**Kick-off: benchtop three-axis linear module gantry**

Technical colleges and our own sales team need a small machine that shows how linear modules work together. It is a three-axis gantry on a base, with a pen that draws on paper. Visitors should see each drive turn and be able to follow the wiring. We plan 200 a year, at a middle price.

**Work**
- Hold an A4 sheet crosswise and draw over at least 240 x 160 mm.
- Take pens from 8 to 12 mm across. Raise the pen at least 35 mm off the paper, and follow a sheet that isn't quite flat.
- Carry a 2 kg tool instead of the pen. It must not drop when power fails.
- Travel at 400 mm/s or more on the level axes and 200 mm/s on the upright one.
- A line drawn twice should fall on itself within 0.2 mm.

**Place**
- Indoors, dry, on an ordinary bench. At most 800 mm wide, 700 mm deep and 450 mm high, without the stop control. At most 30 kg.
- Two people carry it, but any one handle must bear 260 N.
- People will lean on the moving parts: allow 150 N.

**Power and control**
- Single-phase 230 V through a standard detachable appliance lead, 550 W rated.
- Moves come from a computer over USB.
- A stop control within the user's reach must take power from the motors whatever the software does.
- No finger may reach live mains parts, although the electrics stay in view.

Processes and suppliers are open. Please end with a verdict on every point above, and name what remains risky.

**Design reasoning**

Masses of moving groups are estimates: bridge 5.4 kg, head 2.2 kg, pen slide 0.25 kg.

**1. What the pen and the tool ask of the axes**

With the 2 kg tool, the front-to-back axis (Y) moves 9.85 kg and the cross axis (X) 4.45 kg. I limit acceleration to 3 m/s², so 500 mm/s is reached in 0.5² / (2 x 3) = 42 mm. Y then needs 9.85 x 3 = 30 N and X 13 N. The upright axis (Z) lifts 2.25 x 9.81 = 22 N.

Travel between buffers is 300 x 200 x 60 mm. The sensors trip 7 mm before each end on X and Y, and 5 mm on Z.

**2. A bridge on two rails, not an arm on one**

A single Y module with an X arm would be cheaper. With the head up to 386 mm from its rail, tool and head would twist it with 4.45 x 9.81 x 0.386 = 17 N·m at that end. A 108 N push down at the tool would twist it the other way with 42 N·m. I therefore use two Y modules, 472 mm apart, with X across them.

The X body is 410 mm long, shorter than that spacing. An 8 mm saddle on each Y slider reaches inward under it as a tongue.

**3. One Y motor, on the right**

A second motor would need synchronising. With the head at far left, acceleration turns the bridge by 3 x (5.4 x 0.236 + 4.45 x 0.386) = 9.0 N·m. The right rail's blocks are 60 mm apart, so each takes about 150 N against a 4.6 kN rating. The left module has the same body, rail and carriage, but no screw.

**4. Ball screws turned directly by servos**

A belt on a 20 mm pulley would get only 0.32 / 0.010 = 32 N from a 100 W motor, at six times the speed wanted. Turning that speed into thrust would take a reducer. A 12 x 10 ball screw suits a 3,000 rpm motor as it is.

| Axis | Screw | Motor | Speed | Rated thrust | Needed, without friction |
|---|---|---|---|---|---|
| Y | 12 x 10 | 200 W, 0.64 N·m | 500 mm/s | 361 N | 30 N |
| X | 12 x 10 | 100 W, 0.32 N·m | 500 mm/s | 180 N | 13 N |
| Z | 8 x 5 | 100 W, 0.32 N·m | 250 mm/s | 361 N | 22 N |

Thrust is torque x 2π x 0.9 / lead. It does not call for the larger Y motor. That motor's heavier rotor is easier to tune against the bridge, whose reflected inertia is 9.85 x (0.010 / 2π)² = 2.5 x 10⁻⁵ kg·m².

Two angular-contact bearings fix each screw at the motor end, and a 696 bearing floats at the other. The nut has 0.5 mm of play in the X and Y carriages, so it centres itself before its screws are tightened. A clear window shows the coupling turning.

**5. Carriages that leave under the cover**

Each body is a channel with a rail on its floor. The carriage's wings pass between the body's walls and the cover's skirts, and a yoke closes round the cover. A slot in the cover's top would drop dirt on the screw. The side slots stay open, which a dry room allows.

**6. A pen that writes with its own slide's weight**

If the nut held the slide rigidly, an uneven sheet would meet the drive's thrust. Instead the slide hangs from the nut on four shoulder screws and can rise 13 mm. The pen presses with this weight, about 2.4 N. It lands 12 mm before the end of Z, so a run to that end stays within the lift. The lower sensor sees the slide, not the nut, so beyond the lift only the drive's torque limit protects the pen.

The tool would drive the screw back with 2.25 x 9.81 x 0.005 x 0.9 / 2π = 0.016 N·m. A miniature 0.05 N·m brake on the screw's lower end would hold that, but it slips at 0.05 x 2π / (0.005 x 0.9) = 70 N, so a push of 70 - 22 = 48 N would start the slide down. With the drive off and no help from friction, 150 N of leaning and the tool take (150 + 22) x 0.005 / 2π = 0.14 N·m. I therefore use a Z motor with a spring-applied 0.29 N·m brake built in. It is 30 mm longer and 0.21 kg heavier than the X motor.

The Z drive is limited to 30 percent of rated torque, 108 N. At 112 mm from the X screw this rolls the X guide with 12 N·m; I estimate that it bears 51. Leaning on the braked slide rolls it with (150 + 22) x 0.112 = 19 N·m.

**7. A hollow base for the wiring**

A solid 20 mm plate would weigh 0.68 x 0.57 x 0.02 x 2,700 = 21 kg. A 6 mm deck weighs 6.3 kg, and 10 x 30 mm bars round its edge leave room for cables. A sheet floor shuts the mains in. Four brass posts carry the deck straight to the feet.

The deck also hides many cable runs. Lines 2 mm wide and 0.3 mm deep, filled with dark paint, show which openings most of the runs join.

**8. Open electrics, with a stop that needs no software**

Three drives, the controller, two terminal strips, the supply and the breaker stand at the back. The strips have covers with skirts, and sleeved terminals.

The stop button on its 1 m cord has two opening contacts. One drops the contactor that feeds the drives. The other cuts the rail for their enable inputs and the Z brake. Unplugging the button does the same.

Cable chains carry the leads to the moving axes. Their bows have a radius of about 27 mm, 4.5 times the 6 mm motor cable, so the cable is a chain grade made for four.

**9. Square axes without fighting dowels**

Two dowels set each joint between axes. In the piece placed on them, one enters a round hole and the other a slot pointing at it, so their spacing need not be exact. The left saddle has no dowels to the X body; it is tightened after a run from end to end, so the two rails don't strain each other.

**Making, at 200 a year**
- **Module bodies and covers:** 6063 extrusions, sawn and drilled; the bodies are milled too. The long constant sections repay a die.
- **Carriages, yokes, brackets, end plates, saddles, head parts:** milled 6061. Casting tools would not pay. Inside corners get cutter radii.
- **Deck:** routed 6061 plate. Its lines are engraved in the same setting; filling them after anodising is one more step. **Bars:** sawn flat bar; the front and rear ones are milled for their sockets.
- **Trays, chain arms, flags, tabs:** laser-cut 304, folded where needed. **Controller case:** folded DC01. **Floor:** flat 5052.
- **Drawing plate and windows:** laser-cut acrylic. **Pen holder:** milled, polished polycarbonate.
- **Bearing spacers:** turned C45. **Retainers:** laser-cut S355.
- **Bought:** rails, screws, bearings, couplings, servos, drives, chains, handles, feet, printed arrows and electrics.

**Assembly and service**
1. Screw the deck to its bars. Fit bushes, sockets, contactor and drawing plate.
2. Set both Y bodies on dowels; add rails, blocks, sensors and carriages.
3. Thread in the screw with its nut loose, then bracket, bearings and end plate. Run the carriage to the fixed bearings to centre the nut, then back it off to make room for the key and tighten the nut.
4. Fit coupling and motor, and tighten the clamps through the window opening. Add window, cover, yokes and saddles.
5. Build X on the saddles, then fit trays and chains. Build Z aside and dowel it to the head plate.
6. Fit the electrics, arrows, handles, pen and stop button. Lay the cables, then close the floor.
7. Set the drives' limits of torque and position error, and test earth and stop.

The floor comes off with twelve screws; its earth wire has slack to lay it aside.

**Check against the brief**
- **A4, 240 x 160 mm:** met; the plate is 312 x 213 mm, with about 270 x 186 mm between sensors and paper clip.
- **Pens 8 to 12 mm; 35 mm lift:** met; from a 10 mm pen the sprung vee shifts 1 x (1 + √2) = 2.4 mm either way, with 3 mm free behind it. The tip rises 43 mm above the plate.
- **Uneven sheet:** met, by the floating slide; the nut runs 3 mm past the touch, so the pen can follow 3 mm down and 13 - 3 = 10 mm up.
- **2 kg tool, held without power:** met at rest by calculation; the brake has eighteen times the torque needed to hold it. Stopping a moving tool is to be tested.
- **Speed:** met, 500 and 250 mm/s.
- **Repeat within 0.2 mm:** to be tested.
- **Size:** met without the guard; 691 wide, 626 deep with the pen fully forward and the stop plug in, 409 high.
- **Mass:** met on the estimate without the guard, 25 kg; to be weighed with it.
- **Indoors, dry, on a bench:** met at rest; the four feet are rated at 4 x 14 = 56 kg. Leaning with 150 N right above one foot can bring it to 25 x 9.81 / 4 + 150 = 211 N, over its 14 x 9.81 = 137 N, so feet rated at 25 kg or more must be fitted.
- **230 V, 550 W:** the lead is met. The shafts give 400 W together; input to be tested.
- **Two carriers; handle, 260 N:** each person has two of the four handles. Two M5 screws share the load, 130 N each; the bought handle is to be tested.
- **Leaning, 150 N:** the X cover reaches 54 MPa and sags 0.8 mm by calculation, but its skirts have only 1 mm above the carriage's wings, before tolerances. They must be cut shorter and the sag worked out again. The X chain arm reaches 150 x 42 / 36 = 175 MPa at its root, close to yield; it must become 4 mm thick, for 150 x 42 / 64 = 98 MPa. Cover, arm, tray and Z slide are to be tested. Downwards the Z brake holds the 150 N and the tool by calculation, with twice the torque needed. With the drive on, the slide still misses it: the torque limit gives way at 99 N, until the drive trips and the brake closes. Once the guard is on, the limit must go up to 50 percent: that holds 0.5 x 0.32 x 2π / 0.005 - 22 = 179 N, and its 180 N of thrust rolls the X guide with 20 N·m.
- **USB:** not shown. Socket, lead and board are drawn; the circuit and software that turn a computer's moves into pulses must be worked out before release.
- **Drives seen turning:** met; each of the three couplings has its window.
- **Stop:** reach met; from the plug's end the way round to the front left corner is 46 + 190 + 570 = 806 mm, and the cord is 1 m long. The contactor cuts the drives' mains without software, but their capacitors stay charged: how long a motor could run on them if its drive ignored the enable input is to be worked out and measured.
- **Wiring to follow:** partly missed, though most of what is hidden is marked. Units, most plugs and chains are in view, but the contactor, the plugs in the Y module's leads and many cable runs lie under the deck. The deck's lines lead from opening to opening, but two mislead. The stop button's crosses the Y drive's supply hole and ends out of sight under the X drive. The USB lead's crosses the X drive's cable hole and bends under the Y chain's tray. Both must be led clear of those holes, with their ends and bends in view. The supply covers the contactor's place and the Y module that of some plugs, so arrows beside them name these.
- **Live parts:** covered or recessed; to be tested with a test finger.
- **Price:** not costed; that must be done for 200 a year, and the buyer asked for a figure.

**What remains risky**
- There is no guard. The axes can pinch a hand, and at either end of X the Z plate closes to 2 mm from a saddle. I traded this for an open view, so use needs supervision. That won't stop a quick hand: the axes need a clear guard whose door switch opens both stop circuits. It must leave the handles free for carrying and fit within the brief's size and the 5 kg left, and how far the axes run on after the door opens is to be measured.
- With the Z drive on, its brake is open and its torque limit gives way to a person who leans down on the slide: with the tool on, a push of 0.3 x 0.32 x 2π / 0.005 - 22 = 99 N starts it down. It sinks until the drive trips on its position error and the brake closes; how far is to be measured.
- The X guide relies on the Z torque limit. At peak thrust, 1,070 x 0.112 = 120 N·m would overload it.

**Open axes and two misleading lines: not yet cured in the model**

The model that follows still has bare axes, and the deck's lines for the stop button and the USB lead still mislead. The X cover's skirts, the X chain arm and the feet are not yet changed either. No machine goes out to a college or a sales stand before the guard is designed in, guard and Z brake are tested, the two lines are moved, the skirts, arm and feet are changed, and the USB circuit and software are worked out.

design.py (build123d, millimetres) builds the pieces and their assembly, and ends with product, the parts list, where each made piece names the folder of its shop programs. Its other words: bodies: what moves as one, the first standing still; joins: how the copies of a body hold; joints: a tree, each at 0 in the pose drawn; stops: copies that meet at the end of a range; loops: pins that close a linkage; couples: gears, screws, belts and cables; cables: drawn only; order: each copy with the way it comes from, and how far; show: about six seconds of the product at work; yearly: how many are made in a year; spec: the ratings, loads, sizes and flows of such a product; drives: what moves each axis; tools: tool points with their payload; tolerances: datums, sizes and fits that matter, by piece. Part 1 of 4:

FILE: design.py
"""Benchtop three-axis ball-screw gantry with a pen: four covered linear modules and their electrics on one hollow base."""
import math
from types import SimpleNamespace as Sizes

from build123d import *


UP, DOWN, PX, NX, PY, NY = (0, 0, 1), (0, 0, -1), (1, 0, 0), (-1, 0, 0), (0, 1, 0), (0, -1, 0)
CUT = Mode.SUBTRACT


def both(v):
    return -v, v


def grid(xs, ys, zs):
    """Every point with one of these x, y and z."""
    xs, ys, zs = (v if isinstance(v, (list, tuple, range)) else [v] for v in (xs, ys, zs))
    return [(x, y, z) for x in xs for y in ys for z in zs]


def row(count, pitch):
    return [(k - (count - 1) / 2) * pitch for k in range(count)]


# ---------------------------------------------------------------- sizes

# ISO metric screws: pitch, clearance hole, counterbore; ISO 4762 and ISO 7380 heads (across, high, key)
PITCH = {2: 0.4, 2.5: 0.45, 3: 0.5, 4: 0.7, 5: 0.8}
CLEAR = {2.5: 2.9, 3: 3.4, 4: 4.5, 5: 5.5}
SINK = {2.5: 5, 3: 6, 4: 7.5, 5: 9}
CAP_HEAD = {2.5: (4.5, 2.5, 2), 3: (5.5, 3, 2.5), 4: (7, 4, 3), 5: (8.5, 5, 4)}
BUTTON_HEAD = {2.5: (4.7, 1.4, 1.5), 3: (5.7, 1.65, 2), 4: (7.6, 2.2, 2.5)}
SHOULDER_SCREW = Sizes(d=3, thread=2, deep=4, head=(5, 2, 2))
M3_SUNK, M3_COUNTERSINK, LEAD_IN, UNDER_REAMER = 3.3, 6.8, 0.4, 0.5
EDGE_BREAK, SKIRT_R = 0.3, 0.5  # on cut edges that a hand meets; on the tips of the covers' skirts
K5, GRIP, GLUE = 0.006, 0.06, 0.1  # interference of a bearing ring and of a plug; play of a bonded seat

# Base. On the deck x runs to the right from the middle, y back from the front edge, z up from its top.
BASE_W, BASE_D, DECK_T, DECK_R = 680, 570, 6, 0.5
BAR_T, BAR_H, BAR_THREAD = 10, 30, 11
FOOT = Sizes(d=25, sole=21, h=12, seat=3.4, sink=11, at=grid(both(222), (70, 500), 0), post=8, thread=12)  # each under a post that the deck rests on
BAR_X, BAR_Y = (BASE_W - BAR_T) / 2, (BAR_T / 2, BASE_D - BAR_T / 2)
LONG_BAR_SCREWS, SIDE_BAR_SCREWS, DECK_SUNK = row(5, BAR_X / 2), row(5, 135), 4
FLOOR = Sizes(t=1.5, inset=1, long_screws=LONG_BAR_SCREWS[1:-1], side_screws=SIDE_BAR_SCREWS[::2], thread=6, earth=(-20, 440))  # shuts the mains wiring in
HANDLE = Sizes(span=112, length=123, width=11, height=31, grip=7, seat=10.5, x=334, y=[BASE_D / 2 + v for v in both(202.5)])
PORT = Sizes(x=322, z=22, w=10, h=7, r=1.6, screws=grid((313, 325), BAR_T / 2, 11), thread=6)
INLET = Sizes(x=90, z=BAR_H / 2, w=27.5, h=20, r=2, ears=both(20), thread=BAR_T + 1)  # IEC 60320 C14
INLET.screws = grid([INLET.x + v for v in INLET.ears], BAR_T / 2, INLET.z)
STOP_SOCKET = Sizes(x=-150, z=BAR_H / 2, thread=12, pitch=1, tail=9, out=14, deep=7, plug=32)  # IEC 61076-2-101 M12, A-coded
SHEET = Sizes(x=(-144, 168), y=(0, 213), t=3)
TAB = Sizes(length=20, width=10, t=SHEET.t, r=1, play=0.6, x=both(133), y=(10, 189))
CLIP = Sizes(x=152, y=102, screws=both(36), t=1)

# Miniature profile rails
RAIL_15 = Sizes(w=15, h=10, waist=12.6, pitch=40, sink=4.5, screw=10, top=16, gap=4, block=(42.1, 32), steel=26.7, holes=(20, 25), deep=4, kn=4.61, kg_m=1.06, grams=59)
RAIL_12 = Sizes(w=12, h=8, waist=10, pitch=25, sink=4.5, screw=8, top=13, gap=3, block=(34.7, 27), steel=21.7, holes=(15, 20), deep=3.5, kn=2.84, kg_m=0.65, grams=34)
RAIL_9 = Sizes(w=9, h=6.5, waist=7.4, pitch=20, sink=3.5, screw=8, top=10, gap=2, block=(28.9, 20), steel=18.9, holes=(10, 15), deep=3, kn=1.86, kg_m=0.38, grams=16)

# Bearings and ball screws
BEARING_708 = Sizes(name="708", bore=8, inner=12.5, d=22, w=7)
BEARING_706 = Sizes(name="706", bore=6, inner=9.5, d=17, w=6)
BEARING_696 = Sizes(name="696", bore=6, inner=8.9, d=15, w=5)
SCREW_12 = Sizes(d=12, lead=10, bearing=BEARING_708, fine=1, seat=15.5, spacer=1, lock=(14, 17, 6.5), end=6, lip=18.5, nut_d=24, nut_l=28, flange_d=40, flange_t=8,
                 flats=(40, 30), circle=32, angles=(45, 135, 225, 315), bolt=4, bolt_l=16)
SCREW_8 = Sizes(d=8, lead=5, bearing=BEARING_706, fine=0.75, seat=14, spacer=4, lock=(12, 14.5, 5), end=5, lip=14, nut_d=16, nut_l=20, flange_d=30, flange_t=5,
                flats=(20, 30), circle=24, angles=(60, 120, 240, 300), bolt=3, bolt_l=12)
COUPLING_AT, SCREW_END = 23, 29  # from the body's motor end, like the back of the bearing pair (seat)
RETAINER = Sizes(side=27, r=4.5, t=3, screws=both(10), gap=0.4)  # the outer rings stand proud by gap, so that it preloads them
FLOAT_POCKET, FLOAT_IN = 8, 0.5
CIRCLIP = Sizes(groove=5.7, slot=0.8, t=0.7)  # DIN 471
NUT_PLAY = 0.5  # round a ball nut, so that it finds the screw's axis

# End stops. A pair of large buffers takes the bridge at 500 mm/s and peak thrust, 9 J, in 6 mm; metal meets metal after 8
BUFFER, SMALL_BUFFER, BUFFER_SEAT = Sizes(name="Buffer", d=10, out=12), Sizes(name="Small buffer", d=6, out=7), Sizes(d=6, deep=5)

# The Z slide hangs from its nut on four shoulder screws and can lift off it, so that the pen writes with the slide's weight, 2.4 N
HANGER = Sizes(lift=13, notch=14, room=12.5, window=9)
# Servos, each with its coupling, housing and motor plate
def small_servo(**own):
    """The small motor's sizes, with or without a brake."""
    return Sizes(name="Small", watts=100, torque=(0.32, 0.95), frame=38, pilot=30, circle=45, bolt=3, bolt_l=12, shaft=(8, 25), flange=6, cap=26,
                 coupling=(19, 20), clamp=(2.5, 6), housing=45, outer=20, inner=14, above=14, below=19, floor=14.5, plate=(42, 10), throat=24, plate_screws=9.5, **own)


SERVO_38 = small_servo(motor="Small", brake=0, case=62, grams=470)
SERVO_60 = Sizes(name="Large", motor="Large", brake=0, watts=200, torque=(0.64, 1.91), grams=820, frame=60, pilot=50, circle=70, bolt=4, bolt_l=16, shaft=(11, 30), flange=7, case=56, cap=24,
                 coupling=(26, 26), clamp=(3, 8), housing=50, outer=24, inner=17, above=17, below=23, floor=17, plate=(60, 12), throat=30, plate_screws=7)
# The Z motor is the small one with a spring-applied brake of 0.29 N m behind its windings; 150 N of leaning, 2 kg and the slide take 0.14
SERVO_BRAKED = small_servo(motor="Braked", brake=30, case=SERVO_38.case + 30, grams=680)
PILOT_H, PILOT_SEAT, HUB_L, HOUSING_R, WINDOW_T = 3, 3.5, 8, 5.5, 1.5
SIDE_HOLES = Sizes(across=both(4.5), along=3.5, deep=5.5)
RPM, EFFICIENCY = 3000, 0.9

# Modules. x runs along the body from its middle toward the motor, y across, z up from its underside.
END_T, COVER_T, COVER_R, COVER_GAP, HOLD_PITCH, RELIEF = 10, 1.5, 3, 0.7, 50, 1
WING_R, SHOULDER, SEAT_PLAY, END_THREAD, END_SCREW, END_GRIP = 3.5, 1, 0.5, 6.5, 12, 5.3
SPOT_FACE = 0.3  # the hold-down screws' counterbores go so far into the flange's lower step, so that each head bears all round
DOWEL, PIN, PIN_IN, KNOCK_OUT, KNOCK_MOUTH = (3, 12), (2, 14), 6, 2, 4  # ISO 2338 m6 in H7, shut in at both ends
SHORT_DOWEL, DOWEL_SEAT, YOKE_DOWEL = (3, 8), 4.2, 12  # two in each joint that sets one axis square or parallel to another
DOWEL_SLOT = 4  # one dowel of each pair stands in a slot of this length, which leaves their distance free
PIN_POSITION = 0.02  # a motor plate's two pins lie under 45 apart, in round holes that are reamed in one set-up with the seat
SENSOR = Sizes(length=22, width=10, base=2.5, fork=6, height=10, slot=3, screws=both(8), inset=3)
FLAG = Sizes(t=0.6, length=14, blade=8, leg=6.5, screws=both(4), out=4)  # its blade passes over the heads of the sensors' screws


def module(**sizes):
    """A module's sizes, with those that follow from them."""
    m = Sizes(**sizes)
    rail, screw, servo = m.rail, m.screw, m.servo
    m.half = m.length / 2
    m.tail = m.travel / 2 + m.buffer.out - m.half  # where the carriage meets its buffers
    m.head = -m.tail - screw.flange_t  # the back of the nut's flange
    m.face = m.head - m.lift  # the carriage's other end
    m.boss = m.head - screw.nut_l
    m.boss_top = m.axis + 15
    m.block_top = m.floor + rail.top
    m.block_seat = m.block_top + m.block_screw - rail.deep + 0.5
    m.block_screws = grid([b + x for b in m.blocks for x in both(rail.holes[0] / 2)], both(rail.holes[1] / 2), m.block_seat)
    m.wing_dowels = [(side * YOKE_DOWEL, -side * m.yoke_screws[1][1]) for side in both(1)]  # under the yoke
    m.yoke_dowels = [(x, -y) for x, y in m.wing_dowels]  # on top of it
    m.dowel_slot, m.dowel_hole = grid(m.base_dowels, 0, m.floor)  # the round hole is the one nearer the motor
    m.rail_screws = row(int((m.length - 14) // rail.pitch) + 1, rail.pitch)
    m.hold_x = row(int((m.length - 40) // HOLD_PITCH) + 1, HOLD_PITCH)
    m.low_step = m.flange - m.hold - 0.5
    m.hold_seat = m.low_step - SPOT_FACE
    m.crown, m.neck = m.height - COVER_T, m.cover / 2 - COVER_T - 0.3  # an end plate under the cover
    m.arch = (m.cover / 2 + COVER_GAP, m.height + COVER_GAP)  # the yoke round the cover
    m.nut_screws = [(screw.circle / 2 * math.cos(math.radians(a)), screw.circle / 2 * math.sin(math.radians(a))) for a in screw.angles]
    m.cheek = (servo.outer + servo.inner) / 2  # middle of the housing's walls
    m.window = (END_T + servo.housing) / 2
    m.motor_at = servo.housing + servo.plate[1]
    return m


Y = module(name="Y", length=340, width=96, height=57, cover=78, skirt=32.5, step=21, lines=24, cover_screws=26.5, travel=200, drawn=-7,
           floor=5, flange=12, ledge=45, wall=(31, 37), wall_top=24, hold=4, hold_y=44, end_screws=((34.5, 43.5), 4.5), upper_screws=[(34, 15.5)], bracket_screw=12, dowel=(34, 21),
           axis=36, rail=RAIL_15, screw=SCREW_12, servo=SERVO_60, leads=90, buffer=BUFFER, buffers=((both(22), 13.5), (both(17), 36)),
           slider=100, wing=49.5, wing_z=(25, 31.5), core=28, horn=28, heel=8, lift=0, blocks=(-38, 22), yoke=63, relief=33, yoke_bolt=4, yoke_screws=(row(3, 43.5), both(44)),
           sensors=(-75, 125), sensor_y=-43, flag=25, block_screw=8, hold_screw=14, base_dowels=both(140))
X = module(name="X", length=410, width=66, height=52, cover=52, skirt=33, step=21, lines=14, cover_screws=16.5, travel=300, drawn=110,
           floor=6, flange=12, ledge=30.5, wall=(18, 23), wall_top=25, hold=3, hold_y=29, end_screws=((18.5, 27.5), 5), upper_screws=[], bracket_screw=12, dowel=(20.5, 22),
           axis=34, rail=RAIL_12, screw=SCREW_12, servo=SERVO_38, leads=-90, buffer=BUFFER, buffers=((both(11), 24), (both(17), 34)),
           slider=70, wing=35, wing_z=(26, 32), core=17, horn=17, heel=17, lift=0, blocks=(-26, 11), yoke=63, relief=21, yoke_bolt=4, yoke_screws=(both(27), both(31)),
           sensors=both(150), sensor_y=-28.5, flag=0, block_screw=6, hold_screw=16, base_dowels=(75, 175))
Z = module(name="Z", length=160, width=44, height=48, cover=44, skirt=37.5, step=37, lines=13, cover_screws=16.5, travel=60, drawn=-11,
           floor=4, flange=15, ledge=20, wall=(12, 15), wall_top=29, hold=3, hold_y=18.5, end_screws=((16,), 12), upper_screws=[], bracket_screw=35, dowel=(16, 4),
           axis=27, rail=RAIL_9, screw=SCREW_8, servo=SERVO_BRAKED, leads=180, buffer=SMALL_BUFFER, buffers=((both(15.5), 33), (0, 40)),
           slider=60, wing=29, wing_z=(30, 36.5), core=11.3, horn=18.5, heel=14, lift=HANGER.lift, blocks=(-20.5, 9), yoke=56, relief=0, yoke_bolt=2.5, yoke_screws=((-12.5, 25), both(25.5)),
           sensors=both(32), sensor_y=-20.8, flag=0, block_screw=6, hold_screw=16, base_dowels=both(60))

# Gantry
Y_APART, Y_MIDDLE = 472, 215
SADDLE = Sizes(t=8, tongue=172, r=4.5, sunk=5.5)
BRIDGE_Y, BRIDGE_Z = Y_MIDDLE + Y.drawn, Y.yoke + SADDLE.t
BRIDGE_SCREWS = [x for x in X.hold_x if abs(x) > Y_APART / 2 - SADDLE.tongue]
BRIDGE_DOWELS = grid([x - Y_APART / 2 for x in X.base_dowels], 0, SADDLE.t)  # in the right saddle only
SADDLE_DOWELS = [(-y, x, 0) for x, y in Y.yoke_dowels]
SPARE_HOLES = both(15)
HEAD_PLATE = Sizes(t=8, front=-45, rear=36, sunk=4.2, edge_screws=both(29.5), edge_dowels=both(18))  # in X's coordinates, from the slider's middle
HEAD_TOP = X.yoke + HEAD_PLATE.t
Z_MIDDLE = 106
Z_PLATE = Sizes(t=6, ends=(-66, 69), ears=(-34, 37), r=3.5, sunk=1.5, spare=-28)  # in Z's coordinates
TIP_ROOM = Sizes(d=4, deep=2)  # in the Z plate, for the rail's screws, which go right through the Z body's floor
GUSSET = Sizes(x=both(18), t=8, depth=20, height=33, screw=15, face_screws=(6, 26))
TOOL_FACE = Sizes(sunk=4.5, screws=((-25, 0), both(25.5)), threads=(both(17), both(10)))
PEN = Sizes(d=10, length=148, tip=10, cap=(86, 140), grip=range(22, 47, 6))
HOLDER = Sizes(x=(-29, 4), gap=3, seat=5, screw=14, top=16, sink=5.5, apex=PEN.d / 2 * (1 + math.sqrt(2)), root=3)  # from the Z yoke's middle and face
HOLDER_SPRING = Sizes(wire=0.55, d=4.8, coils=7, free=14, fitted=HOLDER.screw - HOLDER.seat)  # 8.7 N each

# Cable chains. at: the first pin that turns; lying: links before it that never lift; reach, rise: from there to the last pin
LINK = Sizes(pitch=17, height=15, width=36, cheek=1.5, play=0.2, bar=1.5, pin=4, bend=(-3, 42), lift=0.5, end=26, comb=(-6.5, -5), tooth=7, screws=(19, both(6)))
TRAY_LIP, TRAY_R, ARM_T = 11, 5, 3
X_TRAY = Sizes(t=2, x=(-208, 226), y=(246, 290), screws=grid((-202, 218), 251, 0))
TRAY_RIB = Sizes(x=both(170), deep=16)  # folded down between the saddles
Y_TRAY = Sizes(t=1, x=(286, 325.5), y=(41, 378), screws=grid(290, 80, 0))
LOW_LIP = Sizes(h=5.5, slope=(145, 160), r=3)  # beside the handle the Y tray's lip is lower, and leaves 19 for the fingers
X_LOW, Y_LOW = (tray.t + LINK.lift + LINK.height / 2 for tray in (X_TRAY, Y_TRAY))
X_CHAIN = Sizes(name="X", at=(18, 268, BRIDGE_Z + X_LOW), heading=180, lying=9, links=18, wrap=188, reach=-112, rise=HEAD_TOP - LINK.height / 2 - X_LOW, free=3)
Y_CHAIN = Sizes(name="Y", at=(305.5, 212, Y_LOW), heading=-90, lying=8, links=14, wrap=180, reach=-16, rise=BRIDGE_Z - LINK.height / 2 - Y_LOW, free=4)
X_ARM = Sizes(outline=[(104, 214), (158, 214), (158, 286), (134, 286), (134, 243), (104, 243)], screws=grid((112, 128), 228, 0), z=BRIDGE_Z + HEAD_TOP)
Y_ARM = Sizes(outline=[(256, 232), (326, 232), (326, 257), (256, 257)], screws=grid(266, (238, 251), 0), z=BRIDGE_Z)

# Electrics
DRIVE = Sizes(w=40, length=150, body=105, h=130, shelf=116, x={"Z": -216, "X": -159, "Y": -102}, y=490, foot=3, screws=[(-14, -70), (14, 70)],
              command=(7, -8), encoder=(7, -58), supply=(-13, 42), motor=(-13, -45), socket=5)
CASE = Sizes(x=-270, y=477.5, w=38, length=123, h=104, t=1.5, foot=12, flange=12.5, side=(0.5, 100.5), screws=(both(11.5), (15, 86)), feet=[(10, -68.5), (-10, 68.5)],
             vents=row(14, 5), vent=(12, 2.5))
BOARD = Sizes(length=110, height=90, t=1.6, standoff=20, middle=57.5, screws=grid(both(49), (-39, 22), 0), sub_up=6.3,
              subs={25: (24, 53, 38.4), 9: (-22, 31, 16.4)}, power=(-46, 13, 7))  # D-sub 25 and 9: place, flange, shell
JACK = Sizes(d=2.85, pitch=0.635, hole=3.2, inset=3, flats=4.8, post=4.8, thread=3.5, seat=16)  # the D-subs' screw locks, 4-40 UNC
STRIP = Sizes(x=(-26, 48), y=488, length=104, width=22, height=15, floor=8, studs=4.5, poles=row(10, 8.8), screws=both(48), cover=1.5, skirt=13)
FORK = Sizes(t=0.8, d=5.6, sleeve=(8, 24))  # from the strip's middle
FORK.z = STRIP.floor + FORK.d / 2
CONTACTOR = Sizes(x=147, y=470, length=52, width=34, height=26, ear=2, screws=both(30), mains=row(4, 10), coil=both(5), socket=4)  # under the deck
STATION = Sizes(x=-216, y=610, side=68, r=5, wall=2.5, seam=27, h=53, collar=(29.5, 11), head=(40, 19), tall=92, stem=18, travel=5, gland=20)  # the stop button's box
DIN = Sizes(x=147, y=(418, 545), w=35, h=7.5, t=1, screws=(423, 538))  # EN 60715
SUPPLY_Y, BREAKER_Y, STOP_Y = (440, 509), (509, 527), (430, 440)
CLINCH_D, SUB_OUT, HEADER_OUT, TIE_W, TIE_BITE, WASHER_T, LUG_STACK = 4.2, CASE.t + JACK.post, 2, 3.6, 0.4, 0.5, 2
CLINCH_NUT = Sizes(d=6.3, high=1.5, shank=0.9)
MOTOR_D, SIGNAL_D, COMMAND_D, SENSOR_D, WIRE_D = 6, 4.5, 5.5, 2.5, 2.2
# Each kind of lead has a plug of its own size, so that none fits another
MOTOR_PLUG = Sizes(name="Lead plug", poles=4, w=12, h=15, length=32, socket=5, d=MOTOR_D)
ENCODER_PLUG = Sizes(name="Encoder lead plug", poles=6, w=10, h=15, length=28, socket=5, d=SIGNAL_D)
SENSOR_PLUG = Sizes(name="Sensor plug", poles=3, w=5, h=7, length=18, socket=3, d=SENSOR_D)
BRAKE_PLUG = Sizes(name="Brake plug", poles=2, w=3.5, h=3.5, length=12, socket=3, d=2)
EARTH = {"mains": (236, 550), "floor": (DRIVE.x["Y"], 480), **{k: (x, 450) for k, x in DRIVE.x.items()}}  # a screw in the deck for each wire
HOLES = {"Y drive": (-102, 398, 22), "X drive": (-157, 398, 22), "Z drive": (-208, 404, 22), "controller": (-298, 399, 18), "port": (-267, 478, 18),
         "Y motor": (285, 492, 22), "chain": (307, 397, 28), "left": (-60, 488, 18), "middle": (11, 488, 18), "mains": (198, 542, 18),
         **{f"{k} supply": (x - 28.5, 540, 12) for k, x in DRIVE.x.items()}}  # each bush passes the smaller plug of every lead in it
BUSHES, BUSH_BARB = sorted({d for _, _, d in HOLES.values()}), 0.8
# Lines engraved in the deck show which openings the hidden runs join; the first passes the holes of all three drives.
# Still to be moved: the stop's line crosses the Y drive's supply hole, and the USB lead's the X drive's hole, which they don't join
LINE = Sizes(w=2, deep=0.3)
LINES = [[HOLES["controller"], HOLES["chain"]], [HOLES["Y drive"], (215, 422), HOLES["Y motor"]], [(HOLES["left"][0], 399), HOLES["left"], (STOP_SOCKET.x, 550)],
         [HOLES["Z supply"], HOLES["Y supply"], HOLES["middle"], HOLES["mains"], (INLET.x, 556)], [HOLES["middle"], (100, 476)], [(PORT.x, 14), (300, 80), HOLES["port"]]]

BENCH = -DECK_T - BAR_H - FLOOR.t - FOOT.h
DECK = Location((BASE_D / 2, 0, -BENCH), (0, 0, 90))
DECK_SCREWS = grid(LONG_BAR_SCREWS, BAR_Y, 0) + grid(both(BAR_X), [BASE_D / 2 + y for y in SIDE_BAR_SCREWS], 0)
DECK_DOWELS = grid(both(Y_APART / 2), [Y_MIDDLE + x for x in Y.base_dowels], 0)
FLOOR_SCREWS = grid(FLOOR.long_screws, BAR_Y, 0) + grid(both(BAR_X), [BASE_D / 2 + y for y in FLOOR.side_screws], 0)
HANDLE_SCREWS = grid(both(HANDLE.x), [y + v for y in HANDLE.y for v in both(HANDLE.span / 2)], 0)
TAB_SCREWS, CLIP_SCREWS = grid(TAB.x, TAB.y, 0), grid(CLIP.x, [CLIP.y + v for v in CLIP.screws], 0)
DRIVE_SCREWS = [(x + u, DRIVE.y + v, 0) for x in DRIVE.x.values() for u, v in DRIVE.screws]
CASE_SCREWS = [(CASE.x + u, CASE.y + v, 0) for u, v in CASE.feet]
STRIP_SCREWS, DIN_SCREWS = grid(STRIP.x, [STRIP.y + v for v in STRIP.screws], 0), grid(DIN.x, DIN.screws, 0)
CONTACTOR_SCREWS = grid([CONTACTOR.x + v for v in CONTACTOR.screws], CONTACTOR.y, 0)


def level(points, z):
    return [(x, y, z) for x, y, *_ in points]


def facing(point, way):
    """A place whose z points along way."""
    return Plane(point, x_dir=PY if way[0] else PX, z_dir=way).location


def chain_pins(turns):
    """Place and slope of each link, and of the last pin, in the chain's plane."""
    x = z = slope = 0
    pins = []
    for turn in turns:
        slope += turn
        pins.append((x, z, slope))
        x, z = x + LINK.pitch * math.cos(math.radians(slope)), z + LINK.pitch * math.sin(math.radians(slope))
    return [*pins, (x, z, 180)]


def chain_turns(chain, moved=0):
    """The bend at each pin when the axis has moved so far: a straight run, an even bow, a straight run."""
    start, span = 3, 6
    for _ in range(60):
        turns = [chain.wrap * max(0, min(k + 1, start + span) - max(k, start)) / span for k in range(chain.links)]
        x, z, _ = chain_pins(turns)[-1]
        more = (chain.rise - z) / LINK.pitch
        start, span = start + (chain.reach - moved - x) / LINK.pitch / 2 - more / 2, span + more
    return turns


def chain_places(chain):
    """On the deck: the anchor, every link, and the moving end."""
    pins = [(-k * LINK.pitch, 0, 0) for k in (chain.lying, *range(chain.lying, 0, -1))] + chain_pins(chain_turns(chain))
    return [Location(chain.at, (0, 0, chain.heading)) * Location((x, 0, z), (0, -slope, 0)) for x, z, slope in pins]


def chain_screws(chain, end):
    """The two screws of the anchor (0) or of the moving end (-1)."""
    along, across = LINK.screws
    return [tuple((chain_places(chain)[end] * Pos(along if end else -along, y)).position) for y in across]


# ---------------------------------------------------------------- features

def block(xs, ys, zs, mode=Mode.ADD):
    with Locations((min(xs), min(ys), min(zs))):
        Box(*(max(v) - min(v) for v in (xs, ys, zs)), align=Align.MIN, mode=mode)


def disc(d, zs, at=((0, 0),), mode=Mode.ADD):
    with Locations(*level(at, sum(zs) / 2)):
        Cylinder(d / 2, max(zs) - min(zs), mode=mode)


def sketch(corners, plane=Plane.XY):
    """An outline through corners (u, v) or (u, v, radius)."""
    with BuildSketch(plane) as drawn:
        Polygon(*[c[:2] for c in corners], align=None)
        for u, v, *radius in corners:
            if radius:
                fillet(drawn.vertices().sort_by_distance((u, v, 0))[0], radius[0])
    return drawn.sketch


def prism(corners, span, plane=Plane.XY, mode=Mode.ADD):
    extrude(sketch(corners, plane.offset(min(span))), max(span) - min(span), dir=plane.z_dir, mode=mode)


def mirrored(corners):
    """A symmetric outline from its right half."""
    return [*corners, *[(-u, *rest) for u, *rest in reversed(corners)]]


def oblong(us, vs, *radius):
    return [(us[0], vs[0], *radius), (us[1], vs[0], *radius), (us[1], vs[1], *radius), (us[0], vs[1], *radius)]


def octagon(side, corner):
    a, b = side / 2, side / 2 - corner
    return mirrored([(b, -a), (a, -b), (a, b), (b, a)])


def turned(corners):
    """A body of revolution about z, through corners (radius, z)."""
    revolve(sketch(corners, Plane.XZ), Axis.Z)


def drilled(points, way, d, depth):
    """Holes in the face that looks along way."""
    with Locations(*[facing(p, way) for p in points]):
        Cylinder(d / 2, depth, align=(Align.CENTER, Align.CENTER, Align.MAX), mode=CUT)


def countersunk(points, way, d, mouth):
    with Locations(*[facing(p, way) for p in points]):
        Cone(d / 2, mouth / 2, (mouth - d) / 2, align=(Align.CENTER, Align.CENTER, Align.MAX), mode=CUT)


def bored(point, way, d, depth):
    """A seat with its lead-in."""
    drilled([point], way, d, depth)
    countersunk([point], way, d, d + 2 * LEAD_IN)


def tapped(points, way, size, depth):
    """Blind threads, drilled three pitches deeper."""
    drilled(points, way, size, depth)
    drilled(points, way, size - PITCH[size], depth + 3 * PITCH[size])


def reamed(points, way, d, depth):
    """Blind dowel holes, with room under the reamer."""
    drilled(points, way, d, depth)
    drilled(points, way, d - 0.2, depth + UNDER_REAMER)


def dowelled(points, way):
    reamed(points, way, SHORT_DOWEL[0], DOWEL_SEAT)


def slotted(middle, toward, way, depth):
    """A dowel's slot, H7 across, which points toward the other dowel."""
    with BuildSketch(Plane(middle, x_dir=Vector(toward) - Vector(middle), z_dir=way)) as slot:
        SlotOverall(DOWEL_SLOT, DOWEL[0])
    extrude(slot.sketch, -depth, mode=CUT)


def dowel_seats(points, way, depth=DOWEL_SEAT):
    """A slot and a round hole, in the piece that is set on two dowels"""
    slot, hole = points
    slotted(slot, hole, way, depth)
    reamed([hole], way, DOWEL[0], depth)


def counterbored(points, way, size, sunk, through):
    drilled(points, way, CLEAR[size], through)
    drilled(points, way, SINK[size], sunk)


def hexagon(flats, zs, mode=Mode.ADD):
    with BuildSketch(Plane.XY.offset(min(zs))) as drawn:
        RegularPolygon(flats / 2, 6, major_radius=False)
    extrude(drawn.sketch, max(zs) - min(zs), mode=mode)


# ---------------------------------------------------------------- base

def deck_outline():
    return oblong(both(BASE_W / 2), (0, BASE_D), DECK_R)


def make_deck():
    hold_downs = grid([x + y for x in both(Y_APART / 2) for y in both(Y.hold_y)], [Y_MIDDLE + x for x in Y.hold_x], 0)
    with BuildPart() as deck:
        prism(deck_outline(), (-DECK_T, 0))
        counterbored(DECK_SCREWS, UP, 4, DECK_SUNK, DECK_T)
        countersunk(DECK_SCREWS, UP, SINK[4], SINK[4] + 2 * EDGE_BREAK)
        for x, y, d in HOLES.values():
            drilled([(x, y, 0)], UP, d, DECK_T)
            countersunk([(x, y, 0)], UP, d, d + 2 * BUSH_BARB)
        dowelled(DECK_DOWELS, UP)
        drilled(HANDLE_SCREWS, UP, 5, DECK_T)
        drilled(hold_downs + DRIVE_SCREWS + CASE_SCREWS + DIN_SCREWS + level(EARTH.values(), 0), UP, 4, DECK_T)
        drilled(TAB_SCREWS + CLIP_SCREWS + STRIP_SCREWS + CONTACTOR_SCREWS + Y_TRAY.screws + level(chain_screws(Y_CHAIN, 0), 0), UP, 3, DECK_T)
        with BuildSketch():
            for line in LINES:
                for a, b in zip(line, line[1:]):
                    u, v = b[0] - a[0], b[1] - a[1]
                    with Locations((a[0] + u / 2, a[1] + v / 2)):
                        SlotCenterToCenter(math.hypot(u, v), LINE.w, rotation=math.degrees(math.atan2(v, u)))
        extrude(amount=-LINE.deep, mode=CUT)
    return deck.part


def make_floor():
    with BuildPart() as floor:
        prism(oblong(both(BASE_W / 2 - FLOOR.inset), (FLOOR.inset, BASE_D - FLOOR.inset), 3), (0, FLOOR.t))
        disc(CLEAR[3], (0, FLOOR.t), FLOOR_SCREWS, CUT)
        disc(CLEAR[4], (0, FLOOR.t), [FLOOR.earth], CUT)
        disc(CLEAR[5], (0, FLOOR.t), FOOT.at, CUT)
    return floor.part


def window_outline(w):
    return oblong([w.x + v for v in both(w.w / 2)], [w.z + v for v in both(w.h / 2)], w.r)


def bar(length, screws, floor_screws):
    block(both(length / 2), both(BAR_T / 2), (0, BAR_H))
    tapped(grid(screws, 0, BAR_H), UP, 4, BAR_THREAD)
    tapped(grid(floor_screws, 0, 0), DOWN, 3, FLOOR.thread)


def make_front_bar():
    with BuildPart() as front:
        bar(BASE_W, LONG_BAR_SCREWS, FLOOR.long_screws)
        prism(window_outline(PORT), both(BAR_T), Plane.XZ, CUT)
        tapped(PORT.screws, PY, 3, PORT.thread)
    return front.part


def make_rear_bar():
    with BuildPart() as rear:
        bar(BASE_W, LONG_BAR_SCREWS, FLOOR.long_screws)
        prism(window_outline(INLET), both(BAR_T), Plane.XZ, CUT)
        drilled(INLET.screws, PY, 3, BAR_T)
        drilled([(STOP_SOCKET.x, BAR_T / 2, STOP_SOCKET.z)], PY, STOP_SOCKET.thread, BAR_T)
    return rear.part


def make_side_bar():
    with BuildPart() as side:
        bar(BASE_D - 2 * BAR_T, SIDE_BAR_SCREWS, FLOOR.side_screws)
    return side.part


def make_drawing_plate():
    with BuildPart() as plate:
        prism(oblong(SHEET.x, SHEET.y, 3), (0, SHEET.t))
        with BuildSketch():
            with Locations(*TAB_SCREWS):
                RectangleRounded(TAB.length + TAB.play, TAB.width + TAB.play, TAB.r)
            with Locations(*grid(SHEET.x[0], TAB.y, 0)):  # the left tabs lie in notches that are open to the edge
                Rectangle(TAB.length, TAB.width + TAB.play)
        extrude(amount=SHEET.t, mode=CUT)
        disc(CLEAR[3], (0, SHEET.t), CLIP_SCREWS, CUT)
    return plate.part


def make_tab():
    """Locates the drawing plate, and lies flush in it so that the pen passes over."""
    with BuildPart() as tab:
        prism(oblong(both(TAB.length / 2), both(TAB.width / 2), TAB.r), (0, TAB.t))
        with Locations((0, 0, TAB.t)):
            CounterSinkHole(CLEAR[3] / 2, M3_COUNTERSINK / 2, counter_sink_angle=90)
    return tab.part


# ---------------------------------------------------------------- modules

def body_section(m):
    """The extrusion: a floor, two walls, and stepped flanges for the hold-down screws."""
    low, floor = m.low_step, m.floor + SHOULDER
    return mirrored([(m.width / 2, 0), (m.width / 2, low), (m.ledge, low), (m.ledge, m.flange), (m.wall[1], m.flange),
                     (m.wall[1], m.wall_top, 0.5), (m.wall[0], m.wall_top, 2), (m.wall[0], floor, 0.5)])


def cover_section(m):
    """The extrusion: a channel with two fine lines along its top."""
    a, b = m.cover / 2, m.cover / 2 - COVER_T
    return mirrored([(b, m.crown, COVER_R - COVER_T), (b, m.skirt, SKIRT_R), (a, m.skirt, SKIRT_R), (a, m.height, COVER_R),
                     (m.lines + 0.4, m.height), (m.lines, m.height - 0.25), (m.lines - 0.4, m.height)])


def end_screws(m, x):
    across, z = m.end_screws
    return grid(x, [v for y in across for v in both(y)], z)


def bracket_screws(m, x):
    """The screw's thrust levers the bracket about its lower edge: where that is too much for the low screws, there is a pair higher up"""
    return end_screws(m, x) + [p for y, z in m.upper_screws for p in grid(x, both(y), z)]


def body_ends(m):
    """Place, way out and screws of each end of a body."""
    return (-m.half, NX, end_screws(m, -m.half)), (m.half, PX, bracket_screws(m, m.half))


def end_dowels(m, x):
    return grid(x, both(m.dowel[0]), m.dowel[1])


def cover_screws(m):
    return grid(both(m.half + END_T / 2), both(m.cover_screws), m.height)


def window_screws(m):
    return grid(m.window, both(m.cheek), m.axis + m.servo.above)


def sensor_screws(m, z):
    return grid([s + x for s in m.sensors for x in SENSOR.screws], m.sensor_y + SENSOR.inset, z)


def flag_screws(m, z):
    return grid([m.flag + x for x in FLAG.screws], m.sensor_y - FLAG.out, z)


def nut_screws(m, x):
    return [(x, y, m.axis + z) for y, z in m.nut_screws]


def make_body(m):
    with BuildPart() as body:
        prism(body_section(m), both(m.half), Plane.YZ)
        block(both(m.half), (-m.rail.w / 2, m.rail.w / 2 + SEAT_PLAY), (m.floor, m.floor + SHOULDER), CUT)  # rail seat with its shoulder
        drilled(grid(m.rail_screws, 0, m.floor), UP, 3, m.floor)
        drilled([m.dowel_hole], UP, SHORT_DOWEL[0], m.floor)  # hole and slot are H7, and shut by the rail
        slotted(m.dowel_slot, m.dowel_hole, UP, m.floor)
        counterbored(grid(m.hold_x, both(m.hold_y), m.flange), UP, m.hold, m.flange - m.hold_seat, m.flange)
        tapped(sensor_screws(m, m.flange), UP, 2.5, 6.5)
        for x, way, screws in body_ends(m):
            tapped(screws, way, 3, END_THREAD)
            reamed(end_dowels(m, x), way, DOWEL[0], DOWEL[1] / 2)
    return body.part


def make_cover(m):
    with BuildPart() as cover:
        prism(cover_section(m), both(m.half + END_T), Plane.YZ)
        drilled(cover_screws(m), UP, CLEAR[3], COVER_T)
    return cover.part


def end_wall(m):
    """The stepped plate that closes a body: its inner face at x = 0."""
    corner = COVER_R - COVER_T
    prism(mirrored([(m.width / 2, 0), (m.width / 2, m.step), (m.neck, m.step), (m.neck, m.crown - corner), (m.neck - corner, m.crown)]), (0, END_T), Plane.YZ)
    tapped(grid(END_T / 2, both(m.cover_screws), m.crown), UP, 3, 5.5)


def make_end_plate(m):
    with BuildPart() as plate:
        end_wall(m)
        counterbored(end_screws(m, END_T), PX, 3, END_T - END_SCREW + END_GRIP, END_T)
        dowel_seats(end_dowels(m, 0), NX, DOWEL[1] / 2 + 0.5)
        drilled(end_dowels(m, 0), NX, KNOCK_OUT, END_T)
        countersunk(end_dowels(m, END_T), PX, KNOCK_OUT, KNOCK_MOUTH)
        bored((0, 0, m.axis), NX, BEARING_696.d, FLOAT_POCKET)  # 696 bearing, H7
        drilled(grid(0, *m.buffers[0]), NX, BUFFER_SEAT.d, BUFFER_SEAT.deep)
    return plate.part


def housing_room(m):
    """The coupling's room, open toward the window."""
    s = m.servo
    return mirrored([(s.inner, m.axis - s.floor, HOUSING_R), (s.inner, m.axis + s.above + 12)])


def make_motor_bracket(m):
    s, bearing, face = m.servo, m.screw.bearing, m.screw.seat - RETAINER.gap
    retainer = grid(0, RETAINER.screws, [m.axis + v for v in RETAINER.screws])
    with BuildPart() as bracket:
        end_wall(m)
        block((END_T, s.housing), both(s.outer), (m.axis - s.below, m.axis + s.above))
        prism(housing_room(m), (face, s.housing), Plane.YZ, CUT)
        counterbored(bracket_screws(m, s.housing), PX, 3, s.housing - m.bracket_screw + END_GRIP, s.housing)
        bored((face, 0, m.axis), PX, bearing.d, 2 * bearing.w - RETAINER.gap)  # two angular-contact bearings, face to face, H7
        drilled([(0, 0, m.axis)], NX, m.screw.lip, face)
        drilled(retainer, NX, 2.5, face)
        drilled(retainer, NX, CLEAR[2.5], 7)
        drilled(grid(0, *m.buffers[1]), NX, BUFFER_SEAT.d, BUFFER_SEAT.deep)
        dowel_seats(end_dowels(m, 0), NX, DOWEL[1] / 2 + 0.5)
        tapped(grid(s.housing, both(m.cheek), [m.axis + v for v in both(s.plate_screws)]), PX, 3, 7.5)
        reamed(grid(s.housing, both(m.cheek), m.axis), PX, PIN[0], PIN_IN)
        tapped(window_screws(m), UP, 2.5, 5.5)
    return bracket.part


def motor_bolts(s, z):
    return grid(*[both(s.circle / 2 * math.cos(math.radians(45)))] * 2, z)


def plate_seat(s):
    """Height of the seats of a motor plate's own screws: under the pilot, where this covers them."""
    return s.plate[1] - M3_SUNK - (PILOT_SEAT if s.outer < s.pilot / 2 else 0)


def make_motor_plate(m):
    s = m.servo
    side, t = s.plate
    with BuildPart() as plate:
        prism(octagon(side, 1), (0, t))
        disc(s.throat, (0, t), mode=CUT)
        bored((0, 0, t), UP, s.pilot, PILOT_SEAT)  # the servo's pilot, H7
        drilled(motor_bolts(s, t), UP, s.bolt, t)
        counterbored(grid(both(m.cheek), both(s.plate_screws), t), UP, 3, t - plate_seat(s), t)
        drilled(grid(both(m.cheek), 0, t), UP, PIN[0], t)
        for x, way in ((-side / 2, NX), (side / 2, PX)):
            tapped(grid(x, SIDE_HOLES.across, SIDE_HOLES.along), way, 3, SIDE_HOLES.deep)
    return plate.part


def make_window(m):
    s = m.servo
    with BuildPart() as window:
        prism(oblong(both((s.housing - END_T) / 2 - 0.5), both(s.outer + 0.5), 1), (0, WINDOW_T))
        disc(CLEAR[2.5], (0, WINDOW_T), grid(0, both(m.cheek), 0), CUT)
    return window.part


def wing_outline(m):
    a = m.slider / 2
    side = [(m.tail, m.horn), (-a, m.horn, WING_R), (-a, m.wing), (a, m.wing)]
    return [(x, -y, *r) for x, y, *r in side] + side[::-1]


def block_channel(m):
    """The blocks lie against its one side."""
    return -m.rail.block[1] / 2, m.rail.block[1] / 2 + SEAT_PLAY


def screw_channel(m):
    r = m.screw.d / 2
    return (m.tail, m.boss), both(r + 2), (m.axis - r - 1, m.wing_z[1])


def carriage_body(m, tail):
    """Rides on the two blocks and takes the nut."""
    screw, top = m.screw, m.wing_z[1]
    block((tail, m.face), both(m.core), (m.heel, top))
    prism(wing_outline(m), m.wing_z)
    block((m.boss, m.face), both(m.core), (top, m.boss_top))
    block(*screw_channel(m), CUT)
    bored((m.face, 0, m.axis), PX, screw.nut_d + NUT_PLAY, m.face - m.boss + WING_R)
    drilled(m.block_screws, UP, CLEAR[3], top)
    drilled(grid(*m.yoke_screws, top), UP, m.yoke_bolt, top)
    drilled(flag_screws(m, top), UP, 2.5, top)


def make_carriage(m):
    screw = m.screw
    with BuildPart() as carriage:
        carriage_body(m, m.tail)
        block((m.tail, m.face), block_channel(m), (m.heel, m.block_top), CUT)
        drilled(m.block_screws, DOWN, SINK[3], m.boss_top)
        tapped(nut_screws(m, m.face), PX, screw.bolt, screw.bolt_l - screw.flange_t + 1.5)
        dowelled(level(m.wing_dowels, m.wing_z[1]), UP)
    return carriage.part


def z_carriage_rooms():
    """Over each block for its screws, and before the boss for the nut's flange: length, width and floor of each."""
    h, (low, high), past = HANGER, Z.blocks, 2 * WING_R
    return [((Z.tail - past, low + h.window), both(h.room), Z.block_seat), ((high - h.window, high + h.window), both(h.room), Z.block_seat),
            ((Z.face, Z.head + past), both(h.notch), Z.wing_z[0] - 0.3)]


def make_z_carriage():
    """Two horns reach to the buffers."""
    with BuildPart() as carriage:
        carriage_body(Z, -Z.slider / 2)
        for xs, ys, floor in z_carriage_rooms():
            prism(oblong(xs, ys, WING_R), (floor, Z.boss_top), mode=CUT)
        tapped(nut_screws(Z, Z.face), PX, SHOULDER_SCREW.thread, SHOULDER_SCREW.deep + 0.7)
    return carriage.part


def make_yoke(m):
    """Closes the slider round the cover."""
    foot = m.wing_z[1]
    with BuildPart() as yoke:
        prism(mirrored([(*m.arch, COVER_R), (m.arch[0], foot), (m.wing, foot), (m.wing, m.yoke)]), both(m.slider / 2), Plane.YZ)
        drilled(grid(*m.yoke_screws, m.yoke), UP, CLEAR[m.yoke_bolt], m.yoke)
        if m is Z:
            drilled(grid(*m.yoke_screws, m.yoke), UP, SINK[m.yoke_bolt], TOOL_FACE.sunk)
            tapped(grid(*TOOL_FACE.screws, m.yoke), UP, SHOULDER_SCREW.thread, SHOULDER_SCREW.deep + 1)
            drilled(grid(*TOOL_FACE.threads, m.yoke), UP, 5, m.yoke - m.arch[1])
        else:
            block(both(m.slider / 2), both(m.relief), (m.yoke - RELIEF, m.yoke), CUT)
            dowel_seats(level(m.wing_dowels, foot), DOWN)
            dowelled(level(m.yoke_dowels, m.yoke), UP)
    return yoke.part


def make_retainer(screw):
    with BuildPart() as retainer:
        with BuildSketch():
            RectangleRounded(RETAINER.side, RETAINER.side, RETAINER.r)
            Circle(screw.lip / 2, mode=CUT)
            with Locations(*grid(RETAINER.screws, RETAINER.screws, 0)):
                Circle(CLEAR[2.5] / 2, mode=CUT)
        extrude(amount=RETAINER.t)
    return retainer.part


def spacer_sizes(screw):
    return screw.bearing.inner - 0.5, screw.bearing.bore + 0.1


def make_spacer(screw):
    return make_ring(*spacer_sizes(screw), screw.spacer)


def make_flag():
    t = FLAG.t
    with BuildPart() as flag:
        prism([(t / 2, -FLAG.blade), (t / 2, 0, 2 * t), (-FLAG.leg, 0), (-FLAG.leg, -t), (-t / 2, -t, t), (-t / 2, -FLAG.blade)], both(FLAG.length / 2), Plane.YZ)
        drilled(grid(FLAG.screws, -FLAG.out, 0), UP, CLEAR[2.5], t)
    return flag.part


# ---------------------------------------------------------------- bridge and head

def saddle_outline(side):
    """side: -1 on the left Y module, 1 on the right. The tongue reaches inward under the bridge."""
    a, b = Y.slider / 2, X.width / 2
    half = [(Y.wing, a), (-Y.wing, a), (-Y.wing, b, SADDLE.r), (-SADDLE.tongue, b)]
    return [(side * x, y, *r) for x, y, *r in half + [(x, -y, *r) for x, y, *r in reversed(half)]]


def make_saddle(side):
    on_deck = grid(BRIDGE_SCREWS, [BRIDGE_Y + y for y in both(X.hold_y)], 0) + X_TRAY.screws + Y_ARM.screws
    threads = [(x - side * Y_APART / 2, y - BRIDGE_Y, SADDLE.t) for x, y, _ in on_deck if x * side > 0]
    with BuildPart() as saddle:
        prism(saddle_outline(side), (0, SADDLE.t))
        counterbored(grid(*Y.yoke_screws[::-1], SADDLE.t), UP, 4, SADDLE.sunk, SADDLE.t)
        drilled(threads, UP, 3, SADDLE.t)
        drilled(grid(SPARE_HOLES, SPARE_HOLES, SADDLE.t), UP, 4, SADDLE.t)
        dowel_seats(SADDLE_DOWELS, DOWN)
        if side == 1:
            dowelled(BRIDGE_DOWELS, UP)
    return saddle.part


def make_head_plate():
    p = HEAD_PLATE
    threads = [(x - X.drawn, y - BRIDGE_Y, p.t) for x, y, _ in X_ARM.screws] + grid(GUSSET.x, p.front + GUSSET.screw, p.t)
    with BuildPart() as plate:
        block(both(X.slider / 2), (p.front, p.rear), (0, p.t))
        counterbored(grid(*X.yoke_screws, p.t), UP, 4, p.sunk, p.t)
        drilled(threads, UP, 3, p.t)
        tapped(grid(p.edge_screws, p.front, p.t / 2), NY, 4, 7)
        reamed(grid(p.edge_dowels, p.front, p.t / 2), NY, DOWEL[0], DOWEL[1] - Z_PLATE.t + 0.5)
        dowel_seats(level(X.yoke_dowels, 0), DOWN)
    return plate.part


HEAD_ON_Z = BRIDGE_Z + HEAD_TOP - Z_MIDDLE  # the head plate's top, along Z
EAR_SCREWS = grid(HEAD_ON_Z - HEAD_PLATE.t / 2, HEAD_PLATE.edge_screws, 0)
EAR_DOWELS = grid(HEAD_ON_Z - HEAD_PLATE.t / 2, HEAD_PLATE.edge_dowels, 0)
GUSSET_SCREWS = grid([HEAD_ON_Z + v for v in GUSSET.face_screws], GUSSET.x, 0)


def z_plate_outline():
    p, a, b = Z_PLATE, Z.width / 2, X.slider / 2
    side = [(p.ends[0], a), (p.ears[0], a, p.r), (p.ears[0], b), (p.ears[1], b), (p.ears[1], a, p.r), (p.ends[1], a)]
    return [(x, -y, *r) for x, y, *r in side] + side[::-1]


def make_z_plate():
    p = Z_PLATE
    with BuildPart() as plate:
        prism(z_plate_outline(), (-p.t, 0))
        counterbored(EAR_SCREWS + grid(p.spare, HEAD_PLATE.edge_screws, 0), UP, 4, p.sunk, p.t)
        counterbored(GUSSET_SCREWS, UP, 3, M3_SUNK, p.t)
        drilled(grid(Z.hold_x, both(Z.hold_y), 0), UP, 3, p.t)
        drilled(grid(Z.rail_screws, 0, 0), UP, TIP_ROOM.d, TIP_ROOM.deep)
        dowel_seats(EAR_DOWELS, UP, p.t)
        dowelled(grid(Z.base_dowels, 0, 0), UP)
    return plate.part


def make_gusset():
    g = GUSSET
    with BuildPart() as gusset:
        block(both(g.t / 2), (0, g.depth), (0, g.height))
        counterbored([(0, g.screw, g.height)], UP, 3, M3_SUNK, g.height)
        tapped(grid(0, 0, g.face_screws), NY, 3, 7.5)
    return gusset.part


def make_pen_holder():
    """Four springs press its vee on any pen from 8 to 12, with 17 to 50 N: under 4 MPa over the vee's root."""
    h = HOLDER
    with BuildPart() as holder:
        block(h.x, both(Z.wing + 0.5), (h.gap, h.top))
        prism([(-h.apex, 0), (h.apex, 0), (0, h.apex, h.root)], h.x, Plane.YZ, CUT)
        drilled(grid(*TOOL_FACE.screws, h.top), UP, CLEAR[3], h.top)
        drilled(grid(*TOOL_FACE.screws, h.top), UP, h.sink, h.top - h.seat)
    return holder.part


def make_holder_spring():
    s = HOLDER_SPRING
    return make_ring(s.d, s.d - 2 * s.wire, s.fitted)


def tray_section(width, t):
    """A floor from 0 to width, with a lip at the far edge."""
    return [(0, 0), (width, 0, 2 * t), (width, TRAY_LIP), (width - t, TRAY_LIP), (width - t, t, t), (0, t)]


def x_tray_holes():
    """Screw holes and the anchor's clinch nuts, from the tray's front edge."""
    return [[(x, y - X_TRAY.y[0]) for x, y, _ in points] for points in (X_TRAY.screws, chain_screws(X_CHAIN, 0))]


def y_tray_holes():
    """Screw holes, along the tray toward the front and across from its inner edge."""
    return [(-y, x - Y_TRAY.x[0]) for x, y, _ in Y_TRAY.screws + chain_screws(Y_CHAIN, 0)]


def make_x_tray():
    (holes, nuts), t = x_tray_holes(), X_TRAY.t
    with BuildPart() as tray:
        prism(tray_section(X_TRAY.y[1] - X_TRAY.y[0], t), X_TRAY.x, Plane.YZ)
        fillet(tray.edges().filter_by(Axis.Y).group_by(Axis.Z)[-1], TRAY_R)
        prism([(t, 0), (t, t), (-2 * t, t, 2 * t), (-2 * t, -TRAY_RIB.deep), (-t, -TRAY_RIB.deep), (-t, 0, t)], TRAY_RIB.x, Plane.YZ)
        fillet(tray.edges().filter_by(Axis.Y).group_by(Axis.Z)[0], TRAY_R)
        disc(CLEAR[3], (0, t), holes, CUT)
        disc(CLINCH_D, (0, t), nuts, CUT)
    return tray.part


def y_tray_lip():
    """The lip's edge, from the front to the back."""
    (front, back), low = Y_TRAY.y, LOW_LIP
    return [(-front, low.h, low.r), (-low.slope[0], low.h), (-low.slope[1], TRAY_LIP), (-back, TRAY_LIP, TRAY_R)]


def make_y_tray():
    width, (front, back) = Y_TRAY.x[1] - Y_TRAY.x[0], Y_TRAY.y
    with BuildPart() as tray:
        prism(tray_section(width, Y_TRAY.t), (-back, -front), Plane.YZ)
        prism([(-front, 0), *y_tray_lip(), (-back, 0)], both(width), Plane.XZ, Mode.INTERSECT)
        disc(CLEAR[3], (0, Y_TRAY.t), y_tray_holes(), CUT)
    return tray.part


def make_chain_arm(arm, chain):
    """Carries a chain's moving end."""
    with BuildPart() as plate:
        prism([(*corner, 2) for corner in arm.outline], (0, ARM_T))
        disc(CLEAR[3], (0, ARM_T), arm.screws + chain_screws(chain, -1), CUT)
    return plate.part


# ---------------------------------------------------------------- controller

BOARD_AT = facing((CASE.w / 2 - BOARD.standoff - BOARD.t, 0, BOARD.middle), PX)
SUB_X, POWER_X = CASE.w / 2 - BOARD.standoff + BOARD.sub_up, CASE.w / 2 - BOARD.standoff - BOARD.t - BOARD.power[2] / 2
STANDOFFS = [(y, BOARD.middle + z) for y, z, _ in BOARD.screws]
# Openings in the hood's top: middle and size
HOOD_OPENINGS = [(SUB_X, y, 11, shell + 2.4) for y, _, shell in BOARD.subs.values()] + [(POWER_X, BOARD.power[0], BOARD.power[2] + 1, BOARD.power[1] + 1)]

def jacks(poles, z=0):
    """The two screw locks of a D-sub, from its middle."""
    return grid(0, both(BOARD.subs[poles][1] / 2 - JACK.inset), z)


JACK_HOLES = [(SUB_X, y + v) for poles, (y, _, _) in BOARD.subs.items() for _, v, _ in jacks(poles)]


def make_controller_hood():
    c, t, a = CASE, CASE.t, CASE.length / 2
    with BuildPart() as hood:
        prism(mirrored([(a - t, c.h - t, t), (a - t, 0, 2 * t), (a + c.foot, 0), (a + c.foot, t), (a, t, t), (a, c.h, 2 * t)]), both(c.w / 2), Plane.YZ)
        with BuildSketch(Plane.XZ):
            with Locations(*[(0, c.h / 2 + z) for z in c.vents]):
                SlotOverall(*c.vent)
            with Locations(*grid(*c.screws, 0)):
                Circle(CLEAR[3] / 2)
        extrude(amount=a, both=True, mode=CUT)
        with BuildSketch(Plane.XY.offset(c.h)):
            for x, y, w, length in HOOD_OPENINGS:
                with Locations((x, y)):
                    RectangleRounded(w, length, 1)
        extrude(amount=-t, mode=CUT)
        disc(JACK.hole, (c.h - t, c.h), JACK_HOLES, CUT)
        disc(CLEAR[4], (0, t), c.feet, CUT)
    return hood.part


def make_controller_side(standoffs):
    """A shallow channel between the hood's walls. The right one carries the board."""
    c, t, a, x = CASE, CASE.t, CASE.length / 2 - CASE.t, CASE.w / 2
    half = [(x - t, a - t, t), (x - c.flange, a - t), (x - c.flange, a), (x, a, 2 * t)]
    with BuildPart() as side:
        prism(half + [(u, -v, *r) for u, v, *r in reversed(half)], c.side)
        drilled(grid(c.screws[0][1], a, c.screws[1]), PY, CLINCH_D, 2 * a)
        if standoffs:
            drilled([(x, y, z) for y, z in STANDOFFS], PX, CLINCH_D, t)
    return side.part


def make_controller_board():
    with BuildPart() as board:
        block(both(BOARD.length / 2), both(BOARD.height / 2), (0, BOARD.t))
        disc(3.2, (0, BOARD.t), BOARD.screws, CUT)
        disc(3.2, (0, BOARD.t), [(x + u, BOARD.height / 2 - 5) for x, flange, _ in BOARD.subs.values() for u in both(flange / 2 - 3)], CUT)  # the D-subs' board locks
    return board.part


# ---------------------------------------------------------------- standard parts

def shank(d, length):
    tip = 0.12 * d
    return [(0, -length), (d / 2 - tip, -length), (d / 2, tip - length)]


def make_cap_screw(d, length):
    across, high, key = CAP_HEAD[d]
    with BuildPart() as screw:
        turned([*shank(d, length), (d / 2, 0), (across / 2, 0), (across / 2, 0.9 * high), (across / 2 - 0.1 * high, high), (0, high)])
        hexagon(key, (0.45 * high, high), CUT)
    return screw.part


def make_button_screw(d, length):
    across, high, key = BUTTON_HEAD[d]
    with BuildPart() as screw:
        with BuildSketch(Plane.XZ):
            with BuildLine():
                rim = Polyline((0.22 * across, high), (0, high), *shank(d, length), (d / 2, 0), (across / 2, 0), (across / 2, 0.15 * high))
                RadiusArc(rim @ 1, rim @ 0, -0.6 * across)
            make_face()
        revolve(axis=Axis.Z)
        hexagon(key, (0.4 * high, high), CUT)
    return screw.part


def make_sunk_screw(d, length):
    with BuildPart() as screw:
        turned([*shank(d, length), (d / 2, -0.62 * d), (1.12 * d, 0), (0, 0)])
        hexagon(2, (-1.3, 0), CUT)
    return screw.part


def make_shoulder_screw(length):
    """Its shoulder seats on z = 0."""
    s = SHOULDER_SCREW
    across, high, key = s.head
    with BuildPart() as screw:
        turned([*shank(s.thread, s.deep), (s.thread / 2, 0), (s.d / 2, 0), (s.d / 2, length), (across / 2, length), (across / 2, length + high), (0, length + high)])
        hexagon(key, (length + 0.4 * high, length + high), CUT)
    return screw.part
